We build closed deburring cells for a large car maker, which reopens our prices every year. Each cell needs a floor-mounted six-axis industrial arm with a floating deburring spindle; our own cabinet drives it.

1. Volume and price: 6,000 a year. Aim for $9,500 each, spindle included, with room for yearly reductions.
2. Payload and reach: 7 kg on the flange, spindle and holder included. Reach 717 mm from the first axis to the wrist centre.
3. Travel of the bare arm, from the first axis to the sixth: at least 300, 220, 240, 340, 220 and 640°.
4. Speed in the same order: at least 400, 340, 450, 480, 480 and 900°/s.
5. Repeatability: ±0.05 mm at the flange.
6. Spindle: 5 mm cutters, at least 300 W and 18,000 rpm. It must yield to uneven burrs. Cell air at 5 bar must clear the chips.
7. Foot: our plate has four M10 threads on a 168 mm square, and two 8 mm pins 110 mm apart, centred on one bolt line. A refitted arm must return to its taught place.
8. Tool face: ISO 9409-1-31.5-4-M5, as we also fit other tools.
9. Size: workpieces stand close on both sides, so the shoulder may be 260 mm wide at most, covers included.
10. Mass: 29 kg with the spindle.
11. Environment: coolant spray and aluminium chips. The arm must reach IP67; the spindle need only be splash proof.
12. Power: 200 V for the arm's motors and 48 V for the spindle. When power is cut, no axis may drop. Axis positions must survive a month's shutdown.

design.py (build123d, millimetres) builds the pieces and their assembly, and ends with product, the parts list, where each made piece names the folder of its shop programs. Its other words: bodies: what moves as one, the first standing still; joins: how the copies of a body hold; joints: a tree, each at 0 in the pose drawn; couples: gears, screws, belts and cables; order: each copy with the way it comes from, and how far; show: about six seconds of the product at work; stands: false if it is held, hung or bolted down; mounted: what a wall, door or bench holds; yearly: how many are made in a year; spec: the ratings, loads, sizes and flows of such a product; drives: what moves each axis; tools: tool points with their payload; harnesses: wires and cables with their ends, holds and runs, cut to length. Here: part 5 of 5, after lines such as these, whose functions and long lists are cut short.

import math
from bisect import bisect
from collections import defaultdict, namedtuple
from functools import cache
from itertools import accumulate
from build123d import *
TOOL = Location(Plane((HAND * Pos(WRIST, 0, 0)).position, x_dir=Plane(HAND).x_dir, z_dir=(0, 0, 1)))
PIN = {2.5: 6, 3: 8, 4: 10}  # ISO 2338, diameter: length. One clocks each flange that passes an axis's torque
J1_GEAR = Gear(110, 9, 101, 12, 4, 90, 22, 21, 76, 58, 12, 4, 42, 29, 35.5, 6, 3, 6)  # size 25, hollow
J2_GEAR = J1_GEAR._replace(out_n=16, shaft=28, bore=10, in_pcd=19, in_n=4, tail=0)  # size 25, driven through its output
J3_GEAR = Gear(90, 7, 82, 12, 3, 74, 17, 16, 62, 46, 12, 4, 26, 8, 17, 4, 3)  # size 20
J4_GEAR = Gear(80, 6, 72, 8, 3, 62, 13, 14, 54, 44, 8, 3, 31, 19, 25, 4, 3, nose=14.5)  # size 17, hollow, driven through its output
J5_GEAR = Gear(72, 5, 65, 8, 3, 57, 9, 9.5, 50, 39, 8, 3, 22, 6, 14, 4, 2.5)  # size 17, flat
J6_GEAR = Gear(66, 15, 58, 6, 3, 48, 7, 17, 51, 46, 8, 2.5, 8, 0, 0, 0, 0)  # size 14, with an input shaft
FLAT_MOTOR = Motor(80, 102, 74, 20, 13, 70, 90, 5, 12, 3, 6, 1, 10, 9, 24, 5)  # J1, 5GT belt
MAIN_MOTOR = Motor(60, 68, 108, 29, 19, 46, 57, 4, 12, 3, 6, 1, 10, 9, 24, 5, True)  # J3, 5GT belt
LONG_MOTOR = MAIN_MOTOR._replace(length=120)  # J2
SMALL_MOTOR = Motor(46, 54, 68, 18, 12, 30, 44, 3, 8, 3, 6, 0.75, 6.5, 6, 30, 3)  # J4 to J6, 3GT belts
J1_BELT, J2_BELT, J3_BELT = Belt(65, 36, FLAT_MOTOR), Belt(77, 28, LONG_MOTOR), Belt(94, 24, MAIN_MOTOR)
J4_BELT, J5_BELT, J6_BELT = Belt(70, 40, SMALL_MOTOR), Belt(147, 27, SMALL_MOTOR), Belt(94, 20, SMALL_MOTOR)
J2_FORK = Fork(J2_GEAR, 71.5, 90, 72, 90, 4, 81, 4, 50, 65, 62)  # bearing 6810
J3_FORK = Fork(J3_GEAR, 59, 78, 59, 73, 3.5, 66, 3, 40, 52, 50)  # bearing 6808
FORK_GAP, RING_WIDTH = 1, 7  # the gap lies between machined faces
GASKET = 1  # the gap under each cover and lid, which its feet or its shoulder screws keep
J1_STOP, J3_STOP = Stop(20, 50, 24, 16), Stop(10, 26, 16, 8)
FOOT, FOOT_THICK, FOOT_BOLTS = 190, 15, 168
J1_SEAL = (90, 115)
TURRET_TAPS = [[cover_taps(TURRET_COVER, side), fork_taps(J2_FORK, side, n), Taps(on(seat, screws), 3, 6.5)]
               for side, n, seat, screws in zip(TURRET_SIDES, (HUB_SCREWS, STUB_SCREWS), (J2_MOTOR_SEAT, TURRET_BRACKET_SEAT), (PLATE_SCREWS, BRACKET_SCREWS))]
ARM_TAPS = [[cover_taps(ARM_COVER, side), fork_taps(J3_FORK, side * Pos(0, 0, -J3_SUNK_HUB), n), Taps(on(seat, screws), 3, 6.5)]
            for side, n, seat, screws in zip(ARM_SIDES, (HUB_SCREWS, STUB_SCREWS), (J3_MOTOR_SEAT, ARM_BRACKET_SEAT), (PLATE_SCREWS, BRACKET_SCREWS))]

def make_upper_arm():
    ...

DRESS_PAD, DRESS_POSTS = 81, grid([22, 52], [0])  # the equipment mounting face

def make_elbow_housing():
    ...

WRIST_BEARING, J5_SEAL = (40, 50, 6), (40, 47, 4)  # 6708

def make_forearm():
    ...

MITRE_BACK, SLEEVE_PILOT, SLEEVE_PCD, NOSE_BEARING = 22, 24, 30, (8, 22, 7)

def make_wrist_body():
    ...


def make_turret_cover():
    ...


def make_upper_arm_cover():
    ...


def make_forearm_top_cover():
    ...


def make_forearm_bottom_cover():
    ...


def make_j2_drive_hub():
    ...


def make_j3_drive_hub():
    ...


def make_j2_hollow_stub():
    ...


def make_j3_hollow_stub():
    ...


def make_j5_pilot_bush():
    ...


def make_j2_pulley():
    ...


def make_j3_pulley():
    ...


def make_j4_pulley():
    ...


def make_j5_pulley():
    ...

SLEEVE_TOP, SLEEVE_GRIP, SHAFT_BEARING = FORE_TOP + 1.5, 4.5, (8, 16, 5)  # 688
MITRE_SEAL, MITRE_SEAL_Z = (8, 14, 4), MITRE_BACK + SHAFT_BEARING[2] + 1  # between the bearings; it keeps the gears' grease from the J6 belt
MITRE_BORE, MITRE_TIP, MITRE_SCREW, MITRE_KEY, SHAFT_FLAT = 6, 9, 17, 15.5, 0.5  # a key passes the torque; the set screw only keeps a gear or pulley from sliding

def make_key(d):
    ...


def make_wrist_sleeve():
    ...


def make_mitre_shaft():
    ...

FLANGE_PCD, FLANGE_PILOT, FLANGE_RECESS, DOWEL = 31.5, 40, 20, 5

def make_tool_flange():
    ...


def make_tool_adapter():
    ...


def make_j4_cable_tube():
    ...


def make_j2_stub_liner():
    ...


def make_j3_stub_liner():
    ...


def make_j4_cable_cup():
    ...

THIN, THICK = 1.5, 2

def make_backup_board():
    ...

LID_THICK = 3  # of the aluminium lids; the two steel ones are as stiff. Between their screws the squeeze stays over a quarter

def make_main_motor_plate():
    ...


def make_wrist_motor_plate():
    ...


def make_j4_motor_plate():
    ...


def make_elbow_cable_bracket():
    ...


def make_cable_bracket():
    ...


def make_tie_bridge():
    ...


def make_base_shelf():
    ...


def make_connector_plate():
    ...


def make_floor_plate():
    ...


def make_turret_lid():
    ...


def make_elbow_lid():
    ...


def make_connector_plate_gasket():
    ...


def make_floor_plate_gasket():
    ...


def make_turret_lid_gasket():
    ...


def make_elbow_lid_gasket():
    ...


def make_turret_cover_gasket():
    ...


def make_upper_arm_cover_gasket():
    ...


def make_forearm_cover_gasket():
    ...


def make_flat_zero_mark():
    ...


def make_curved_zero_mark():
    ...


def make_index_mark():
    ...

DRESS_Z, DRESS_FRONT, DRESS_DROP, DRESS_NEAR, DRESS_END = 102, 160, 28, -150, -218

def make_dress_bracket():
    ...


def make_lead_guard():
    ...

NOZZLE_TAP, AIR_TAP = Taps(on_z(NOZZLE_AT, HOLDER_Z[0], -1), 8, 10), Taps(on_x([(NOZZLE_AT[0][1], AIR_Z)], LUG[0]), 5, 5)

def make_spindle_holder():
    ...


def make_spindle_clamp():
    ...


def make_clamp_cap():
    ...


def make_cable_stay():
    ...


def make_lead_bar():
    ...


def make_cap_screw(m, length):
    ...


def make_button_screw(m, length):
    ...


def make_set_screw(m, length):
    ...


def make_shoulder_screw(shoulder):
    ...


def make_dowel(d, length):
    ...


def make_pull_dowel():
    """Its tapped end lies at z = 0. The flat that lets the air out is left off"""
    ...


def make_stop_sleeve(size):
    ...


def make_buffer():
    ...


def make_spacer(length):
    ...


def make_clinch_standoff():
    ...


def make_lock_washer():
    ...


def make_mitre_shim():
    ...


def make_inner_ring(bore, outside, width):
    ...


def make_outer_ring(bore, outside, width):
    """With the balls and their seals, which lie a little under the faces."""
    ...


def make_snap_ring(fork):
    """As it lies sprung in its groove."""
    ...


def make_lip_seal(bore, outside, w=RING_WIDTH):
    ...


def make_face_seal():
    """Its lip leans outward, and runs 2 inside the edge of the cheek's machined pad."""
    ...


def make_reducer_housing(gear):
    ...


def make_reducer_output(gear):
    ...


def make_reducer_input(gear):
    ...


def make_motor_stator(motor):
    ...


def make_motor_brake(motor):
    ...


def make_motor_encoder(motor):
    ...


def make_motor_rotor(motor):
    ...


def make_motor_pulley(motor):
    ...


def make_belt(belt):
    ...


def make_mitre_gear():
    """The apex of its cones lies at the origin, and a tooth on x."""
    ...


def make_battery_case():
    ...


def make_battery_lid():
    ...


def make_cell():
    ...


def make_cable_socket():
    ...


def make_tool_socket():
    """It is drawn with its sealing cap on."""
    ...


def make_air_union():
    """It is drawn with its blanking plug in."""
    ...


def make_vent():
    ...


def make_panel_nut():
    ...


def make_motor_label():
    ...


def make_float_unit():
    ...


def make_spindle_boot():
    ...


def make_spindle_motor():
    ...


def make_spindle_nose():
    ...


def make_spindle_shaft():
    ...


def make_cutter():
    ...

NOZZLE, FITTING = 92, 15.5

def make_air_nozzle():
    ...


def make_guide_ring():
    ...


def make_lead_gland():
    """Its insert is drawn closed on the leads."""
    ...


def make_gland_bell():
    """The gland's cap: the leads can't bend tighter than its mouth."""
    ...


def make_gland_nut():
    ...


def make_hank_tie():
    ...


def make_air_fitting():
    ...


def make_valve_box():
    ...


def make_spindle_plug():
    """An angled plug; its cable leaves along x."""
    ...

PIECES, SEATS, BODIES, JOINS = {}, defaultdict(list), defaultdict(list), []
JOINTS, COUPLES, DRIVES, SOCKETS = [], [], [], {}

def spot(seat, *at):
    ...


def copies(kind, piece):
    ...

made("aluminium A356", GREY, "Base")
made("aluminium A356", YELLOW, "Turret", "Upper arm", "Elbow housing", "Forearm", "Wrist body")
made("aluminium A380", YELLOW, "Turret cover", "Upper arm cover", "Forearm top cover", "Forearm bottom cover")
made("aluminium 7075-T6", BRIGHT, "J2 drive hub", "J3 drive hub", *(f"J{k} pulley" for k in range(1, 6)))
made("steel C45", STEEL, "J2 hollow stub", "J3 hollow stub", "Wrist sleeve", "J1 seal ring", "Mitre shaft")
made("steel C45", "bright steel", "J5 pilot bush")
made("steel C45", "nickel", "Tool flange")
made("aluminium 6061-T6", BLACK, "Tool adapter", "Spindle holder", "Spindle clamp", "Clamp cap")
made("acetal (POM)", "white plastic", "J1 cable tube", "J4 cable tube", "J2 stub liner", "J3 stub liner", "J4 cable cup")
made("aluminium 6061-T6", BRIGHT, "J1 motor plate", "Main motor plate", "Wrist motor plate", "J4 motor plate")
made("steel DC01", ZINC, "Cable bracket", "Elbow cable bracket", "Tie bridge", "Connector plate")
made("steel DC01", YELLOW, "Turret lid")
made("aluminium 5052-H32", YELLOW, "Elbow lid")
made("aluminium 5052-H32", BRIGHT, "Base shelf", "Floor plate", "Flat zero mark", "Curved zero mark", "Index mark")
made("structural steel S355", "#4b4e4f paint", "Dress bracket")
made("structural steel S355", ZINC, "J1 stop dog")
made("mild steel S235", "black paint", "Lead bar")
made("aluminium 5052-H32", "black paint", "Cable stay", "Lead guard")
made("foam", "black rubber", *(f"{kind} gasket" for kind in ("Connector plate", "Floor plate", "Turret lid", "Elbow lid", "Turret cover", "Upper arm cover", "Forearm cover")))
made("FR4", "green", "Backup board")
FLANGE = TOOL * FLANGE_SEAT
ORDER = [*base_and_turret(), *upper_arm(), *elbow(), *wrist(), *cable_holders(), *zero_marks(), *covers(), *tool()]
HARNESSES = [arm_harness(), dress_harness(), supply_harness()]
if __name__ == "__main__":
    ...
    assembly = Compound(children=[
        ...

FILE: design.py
        *copies("Turret lid", make_turret_lid()),  # Turret lid
        *copies("Turret lid gasket", make_turret_lid_gasket()),  # Turret lid gasket
        *copies("Upper arm", make_upper_arm()),  # Upper arm
        *copies("Main motor plate", make_main_motor_plate()),  # Main motor plate
        *copies("J2 drive hub", make_j2_drive_hub()),  # J2 drive hub
        *copies("J2 hollow stub", make_j2_hollow_stub()),  # J2 hollow stub
        *copies("J2 stub liner", make_j2_stub_liner()),  # J2 stub liner
        *copies("J2 pulley", make_j2_pulley()),  # J2 pulley
        *copies("Elbow housing", make_elbow_housing()),  # Elbow housing
        *copies("J4 pulley", make_j4_pulley()),  # J4 pulley
        *copies("J4 motor plate", make_j4_motor_plate()),  # J4 motor plate
        *copies("J4 cable cup", make_j4_cable_cup()),  # J4 cable cup
        *copies("Elbow cable bracket", make_elbow_cable_bracket()),  # Elbow cable bracket
        *copies("J3 drive hub", make_j3_drive_hub()),  # J3 drive hub
        *copies("J3 hollow stub", make_j3_hollow_stub()),  # J3 hollow stub
        *copies("J3 stub liner", make_j3_stub_liner()),  # J3 stub liner
        *copies("J3 pulley", make_j3_pulley()),  # J3 pulley
        *copies("Forearm", make_forearm()),  # Forearm
        *copies("J4 cable tube", make_j4_cable_tube()),  # J4 cable tube
        *copies("Wrist body", make_wrist_body()),  # Wrist body
        *copies("Tool flange", make_tool_flange()),  # Tool flange
        *copies("Wrist sleeve", make_wrist_sleeve()),  # Wrist sleeve
        *copies("J5 pilot bush", make_j5_pilot_bush()),  # J5 pilot bush
        *copies("Mitre shaft", make_mitre_shaft()),  # Mitre shaft
        *copies("J5 pulley", make_j5_pulley()),  # J5 pulley
        *copies("Wrist motor plate", make_wrist_motor_plate()),  # Wrist motor plate
        *copies("Cable bracket", make_cable_bracket()),  # Cable bracket
        *copies("Tie bridge", make_tie_bridge()),  # Tie bridge
        *copies("Base shelf", make_base_shelf()),  # Base shelf
        *copies("Backup board", make_backup_board()),  # Backup board
        *copies("Connector plate", make_connector_plate()),  # Connector plate
        *copies("Connector plate gasket", make_connector_plate_gasket()),  # Connector plate gasket
        *copies("Floor plate", make_floor_plate()),  # Floor plate
        *copies("Floor plate gasket", make_floor_plate_gasket()),  # Floor plate gasket
        *copies("Elbow lid", make_elbow_lid()),  # Elbow lid
        *copies("Elbow lid gasket", make_elbow_lid_gasket()),  # Elbow lid gasket
        *copies("Turret cover gasket", make_turret_cover_gasket()),  # Turret cover gasket
        *copies("Turret cover", make_turret_cover()),  # Turret cover
        *copies("Upper arm cover gasket", make_upper_arm_cover_gasket()),  # Upper arm cover gasket
        *copies("Upper arm cover", make_upper_arm_cover()),  # Upper arm cover
        *copies("Forearm cover gasket", make_forearm_cover_gasket()),  # Forearm cover gasket
        *copies("Forearm top cover", make_forearm_top_cover()),  # Forearm top cover
        *copies("Forearm bottom cover", make_forearm_bottom_cover()),  # Forearm bottom cover
        *copies("Curved zero mark", make_curved_zero_mark()),  # Curved zero mark
        *copies("Flat zero mark", make_flat_zero_mark()),  # Flat zero mark
        *copies("Index mark", make_index_mark()),  # Index mark
        *copies("Tool adapter", make_tool_adapter()),  # Tool adapter
        *copies("Spindle holder", make_spindle_holder()),  # Spindle holder
        *copies("Spindle clamp", make_spindle_clamp()),  # Spindle clamp
        *copies("Lead bar", make_lead_bar()),  # Lead bar
        *copies("Clamp cap", make_clamp_cap()),  # Clamp cap
        *copies("Lead guard", make_lead_guard()),  # Lead guard
        *copies("Cable stay", make_cable_stay()),  # Cable stay
        *copies("Dress bracket", make_dress_bracket()),  # Dress bracket
        *copies("J1 reducer housing", make_reducer_housing(J1_GEAR)),  # J1 reducer housing
        *copies("J1 reducer output", make_reducer_output(J1_GEAR)),  # J1 reducer output
        *copies("J1 reducer input", make_reducer_input(J1_GEAR)),  # J1 reducer input
        *copies("Flat motor stator", make_motor_stator(FLAT_MOTOR)),  # Flat motor stator
        *copies("Flat motor rotor", make_motor_rotor(FLAT_MOTOR)),  # Flat motor rotor
        *copies("Flat motor brake", make_motor_brake(FLAT_MOTOR)),  # Flat motor brake
        *copies("Flat motor encoder", make_motor_encoder(FLAT_MOTOR)),  # Flat motor encoder
        *copies("Main motor pulley", make_motor_pulley(MAIN_MOTOR)),  # Main motor pulley
        *copies("J1 lip seal", make_lip_seal(*J1_SEAL)),  # J1 lip seal
        *copies("J1 belt", make_belt(J1_BELT)),  # J1 belt
        *copies("J2 reducer housing", make_reducer_housing(J2_GEAR)),  # J2 reducer housing
        *copies("J2 reducer output", make_reducer_output(J2_GEAR)),  # J2 reducer output
        *copies("J2 reducer input", make_reducer_input(J2_GEAR)),  # J2 reducer input
        *copies("Long motor stator", make_motor_stator(LONG_MOTOR)),  # Long motor stator
        *copies("Long motor rotor", make_motor_rotor(LONG_MOTOR)),  # Long motor rotor
        *copies("Long motor brake", make_motor_brake(LONG_MOTOR)),  # Long motor brake
        *copies("Long motor encoder", make_motor_encoder(LONG_MOTOR)),  # Long motor encoder
        *copies("Bearing 6810 outer ring", make_outer_ring(J2_FORK.tube, J2_FORK.housing, RING_WIDTH)),  # Bearing 6810 outer ring
        *copies("Bearing 6810 inner ring", make_inner_ring(J2_FORK.tube, J2_FORK.housing, RING_WIDTH)),  # Bearing 6810 inner ring
        *copies("Snap ring SB 65", make_snap_ring(J2_FORK)),  # Snap ring SB 65
        *copies("J2 lip seal", make_lip_seal(J2_FORK.tube, J2_FORK.seal)),  # J2 lip seal
        *copies("J2 belt", make_belt(J2_BELT)),  # J2 belt
        *copies("J4 reducer housing", make_reducer_housing(J4_GEAR)),  # J4 reducer housing
        *copies("J4 reducer output", make_reducer_output(J4_GEAR)),  # J4 reducer output
        *copies("J4 reducer input", make_reducer_input(J4_GEAR)),  # J4 reducer input
        *copies("Small motor stator", make_motor_stator(SMALL_MOTOR)),  # Small motor stator
        *copies("Small motor rotor", make_motor_rotor(SMALL_MOTOR)),  # Small motor rotor
        *copies("Small motor brake", make_motor_brake(SMALL_MOTOR)),  # Small motor brake
        *copies("Small motor encoder", make_motor_encoder(SMALL_MOTOR)),  # Small motor encoder
        *copies("Small motor pulley", make_motor_pulley(SMALL_MOTOR)),  # Small motor pulley
        *copies("J4 belt", make_belt(J4_BELT)),  # J4 belt
        *copies("J3 reducer housing", make_reducer_housing(J3_GEAR)),  # J3 reducer housing

        *copies("J3 reducer output", make_reducer_output(J3_GEAR)),  # J3 reducer output
        *copies("J3 reducer input", make_reducer_input(J3_GEAR)),  # J3 reducer input
        *copies("Main motor stator", make_motor_stator(MAIN_MOTOR)),  # Main motor stator
        *copies("Main motor rotor", make_motor_rotor(MAIN_MOTOR)),  # Main motor rotor
        *copies("Main motor brake", make_motor_brake(MAIN_MOTOR)),  # Main motor brake
        *copies("Main motor encoder", make_motor_encoder(MAIN_MOTOR)),  # Main motor encoder
        *copies("Bearing 6808 outer ring", make_outer_ring(J3_FORK.tube, J3_FORK.housing, RING_WIDTH)),  # Bearing 6808 outer ring
        *copies("Bearing 6808 inner ring", make_inner_ring(J3_FORK.tube, J3_FORK.housing, RING_WIDTH)),  # Bearing 6808 inner ring
        *copies("Snap ring SB 52", make_snap_ring(J3_FORK)),  # Snap ring SB 52
        *copies("J3 lip seal", make_lip_seal(J3_FORK.tube, J3_FORK.seal)),  # J3 lip seal
        *copies("J3 belt", make_belt(J3_BELT)),  # J3 belt
        *copies("J5 reducer housing", make_reducer_housing(J5_GEAR)),  # J5 reducer housing
        *copies("J5 reducer output", make_reducer_output(J5_GEAR)),  # J5 reducer output
        *copies("J5 reducer input", make_reducer_input(J5_GEAR)),  # J5 reducer input
        *copies("J6 reducer housing", make_reducer_housing(J6_GEAR)),  # J6 reducer housing
        *copies("J6 reducer output", make_reducer_output(J6_GEAR)),  # J6 reducer output
        *copies("J6 reducer input", make_reducer_input(J6_GEAR)),  # J6 reducer input
        *copies("Bearing 608 outer ring", make_outer_ring(*NOSE_BEARING)),  # Bearing 608 outer ring
        *copies("Bearing 608 inner ring", make_inner_ring(*NOSE_BEARING)),  # Bearing 608 inner ring
        *copies("Mitre gear", make_mitre_gear()),  # Mitre gear
        *copies("Face seal", make_face_seal()),  # Face seal
        *copies("J5 lip seal", make_lip_seal(*J5_SEAL)),  # J5 lip seal
        *copies("Mitre lip seal", make_lip_seal(*MITRE_SEAL)),  # Mitre lip seal
        *copies("Mitre shim", make_mitre_shim()),  # Mitre shim
        *copies("Bearing 6708 outer ring", make_outer_ring(*WRIST_BEARING)),  # Bearing 6708 outer ring
        *copies("Bearing 6708 inner ring", make_inner_ring(*WRIST_BEARING)),  # Bearing 6708 inner ring
        *copies("Bearing 688 outer ring", make_outer_ring(*SHAFT_BEARING)),  # Bearing 688 outer ring
        *copies("Bearing 688 inner ring", make_inner_ring(*SHAFT_BEARING)),  # Bearing 688 inner ring
        *copies("J5 belt", make_belt(J5_BELT)),  # J5 belt
        *copies("J6 belt", make_belt(J6_BELT)),  # J6 belt
        *copies("Clinch standoff", make_clinch_standoff()),  # Clinch standoff
        *copies("Battery case", make_battery_case()),  # Battery case
        *copies("Cable socket", make_cable_socket()),  # Cable socket
        *copies("Tool socket", make_tool_socket()),  # Tool socket
        *copies("Air union", make_air_union()),  # Air union
        *copies("Vent", make_vent()),  # Vent
        *copies("Panel nut", make_panel_nut()),  # Panel nut
        *copies("Motor label", make_motor_label()),  # Motor label
        *copies("Cell", make_cell()),  # Cell
        *copies("Battery lid", make_battery_lid()),  # Battery lid
        *copies("Float unit", make_float_unit()),  # Float unit
        *copies("Spindle boot", make_spindle_boot()),  # Spindle boot
        *copies("Spindle motor", make_spindle_motor()),  # Spindle motor
        *copies("Spindle nose", make_spindle_nose()),  # Spindle nose
        *copies("Spindle shaft", make_spindle_shaft()),  # Spindle shaft
        *copies("Cutter", make_cutter()),  # Cutter
        *copies("Dowel", make_dowel(DOWEL, 20)),  # Dowel
        *copies("Air nozzle", make_air_nozzle()),  # Air nozzle
        *copies("Air fitting", make_air_fitting()),  # Air fitting
        *copies("Lead gland", make_lead_gland()),  # Lead gland
        *copies("Gland bell", make_gland_bell()),  # Gland bell
        *copies("Gland nut", make_gland_nut()),  # Gland nut
        *copies("Spacer", make_spacer(DRESS_Z - DRESS_PAD)),  # Spacer
        *copies("Guide ring", make_guide_ring()),  # Guide ring
        *copies("Valve box", make_valve_box()),  # Valve box
        *copies("Spindle plug", make_spindle_plug()),  # Spindle plug
        *copies("Hank tie", make_hank_tie()),  # Hank tie
        *copies("J1 stop sleeve", make_stop_sleeve(J1_STOP)),  # J1 stop sleeve
        *copies("J2 buffer", make_buffer()),  # J2 buffer
        *copies("J3 stop sleeve", make_stop_sleeve(J3_STOP)),  # J3 stop sleeve
        *copies("Stop pin 20x50", make_dowel(J1_STOP.pin, J1_STOP.length)),  # Stop pin 20x50
        *copies("Stop pin 10x26", make_dowel(J3_STOP.pin, J3_STOP.length)),  # Stop pin 10x26
        *copies("Dowel pin 2.5x6", make_dowel(2.5, PIN[2.5])),  # Dowel pin 2.5x6
        *copies("Dowel pin 3x8", make_dowel(3, PIN[3])),  # Dowel pin 3x8
        *copies("Dowel pin 4x10", make_dowel(4, PIN[4])),  # Dowel pin 4x10
        *copies("Pull dowel", make_pull_dowel()),  # Pull dowel
        *copies("Key 2x8", make_key(MITRE_BORE)),  # Key 2x8
        *copies("Key 2x12", make_key(SMALL_MOTOR.shaft)),  # Key 2x12
        *copies("Key 4x14", make_key(MAIN_MOTOR.shaft)),  # Key 4x14
        *copies("Button screw M3x6", make_button_screw(3, 6)),  # Button screw M3x6
        *copies("Button screw M4x12", make_button_screw(4, 12)),  # Button screw M4x12
        *copies("Button screw M4x6", make_button_screw(4, 6)),  # Button screw M4x6
        *copies("Cap screw M2.5x10", make_cap_screw(2.5, 10)),  # Cap screw M2.5x10
        *copies("Cap screw M2.5x8", make_cap_screw(2.5, 8)),  # Cap screw M2.5x8
        *copies("Cap screw M3x10", make_cap_screw(3, 10)),  # Cap screw M3x10
        *copies("Cap screw M3x12", make_cap_screw(3, 12)),  # Cap screw M3x12
        *copies("Cap screw M3x25", make_cap_screw(3, 25)),  # Cap screw M3x25
        *copies("Cap screw M3x14", make_cap_screw(3, 14)),  # Cap screw M3x14
        *copies("Cap screw M3x6", make_cap_screw(3, 6)),  # Cap screw M3x6
        *copies("Cap screw M3x8", make_cap_screw(3, 8)),  # Cap screw M3x8
        *copies("Cap screw M4x10", make_cap_screw(4, 10)),  # Cap screw M4x10
        *copies("Cap screw M4x12", make_cap_screw(4, 12)),  # Cap screw M4x12
        *copies("Cap screw M4x14", make_cap_screw(4, 14)),  # Cap screw M4x14
        *copies("Cap screw M4x16", make_cap_screw(4, 16)),  # Cap screw M4x16
        *copies("Cap screw M4x8", make_cap_screw(4, 8)),  # Cap screw M4x8
        *copies("Cap screw M5x12", make_cap_screw(5, 12)),  # Cap screw M5x12
        *copies("Cap screw M5x25", make_cap_screw(5, 25)),  # Cap screw M5x25
        *copies("Cap screw M6x30", make_cap_screw(6, 30)),  # Cap screw M6x30
        *copies("Cap screw M8x25", make_cap_screw(8, 25)),  # Cap screw M8x25
        *copies("Cover screw M3x8", make_cap_screw(3, 8)),  # Cover screw M3x8
        *copies("Cover screw M4x12", make_cap_screw(4, 12)),  # Cover screw M4x12
        *copies("Cover screw M4x8", make_cap_screw(4, 8)),  # Cover screw M4x8
        *copies("Earth screw M4x6", make_cap_screw(4, 6)),  # Earth screw M4x6
        *copies("Earth screw M4x8", make_cap_screw(4, 8)),  # Earth screw M4x8
        *copies("Lock washer", make_lock_washer()),  # Lock washer
        *copies("Plated screw M2x4", make_cap_screw(2, 4)),  # Plated screw M2x4
        *copies("Plated screw M4x30", make_cap_screw(4, 30)),  # Plated screw M4x30
        *copies("Plated screw M5x12", make_cap_screw(5, 12)),  # Plated screw M5x12
        *copies("Plated screw M5x25", make_cap_screw(5, 25)),  # Plated screw M5x25
        *copies("Plug M6x6", make_set_screw(6, 6)),  # Plug M6x6
        *copies("Set screw M3x5", make_set_screw(3, 5)),  # Set screw M3x5
        *copies("Set screw M4x6", make_set_screw(4, 6)),  # Set screw M4x6
        *copies("Shoulder screw M3x4", make_shoulder_screw(LID_THICK + GASKET)),  # Shoulder screw M3x4
        *copies("Shoulder screw M3x3", make_shoulder_screw(THICK + GASKET)),  # Shoulder screw M3x3
    ])

product = {
    "name": "Six-axis industrial arm, 7 kg and 717 mm, with a deburring spindle",
    "yearly": 6000,
    "pieces": {kind: PIECES[kind] for kind in SEATS},
    "bodies": dict(BODIES),
    "joins": JOINS,
    "joints": JOINTS,  # the bare arm's ranges; with this tool, its bracket and its leads, the cell's program keeps J3 to J6 well inside them
    "couples": COUPLES,
    "drives": DRIVES,
    "tools": [{"on": "Tool flange-1", "at": spot(FLANGE), "payload_kg": 7}],
    "harnesses": HARNESSES,
    "order": ORDER,
    "show": [{"move": {"J1": -25, "J2": 14, "J3": 8, "J4": 20, "J5": -10, "J6": -20}, "seconds": 1.2},
             {"move": {"J1": 20, "J2": 26, "J3": 24, "J4": 0, "J5": 15, "J6": 5, "spindle": 3600}, "seconds": 1.8},
             {"move": {"J1": 0, "J2": -10, "J3": 30, "J4": 65, "J5": -85, "J6": -70}, "seconds": 1.5},
             {"move": {"J1": 0, "J2": 0, "J3": 0, "J4": 0, "J5": 0, "J6": 0}, "seconds": 1.5}],
    "stands": False,
    "mounted": ["Base-1"],
    "spec": {"grams": 29000,
             "volts": 200, "ip": 67,  # the arm's own; the spindle takes 48 V and is only splash proof
             "mates": [["Tool flange-1", "PCD 31.5"], ["Base-1", f"holes {FOOT_BOLTS}"]],
             "flows": [{"of": "air", "bar": 5, "in": spot(TOOL * AIR_TAP.seats[0], 0, 0, FITTING - 2), "out": spot(TOOL * NOZZLE_TAP.seats[0], 0, 0, NOZZLE - 2), "bore": 2}]},
}
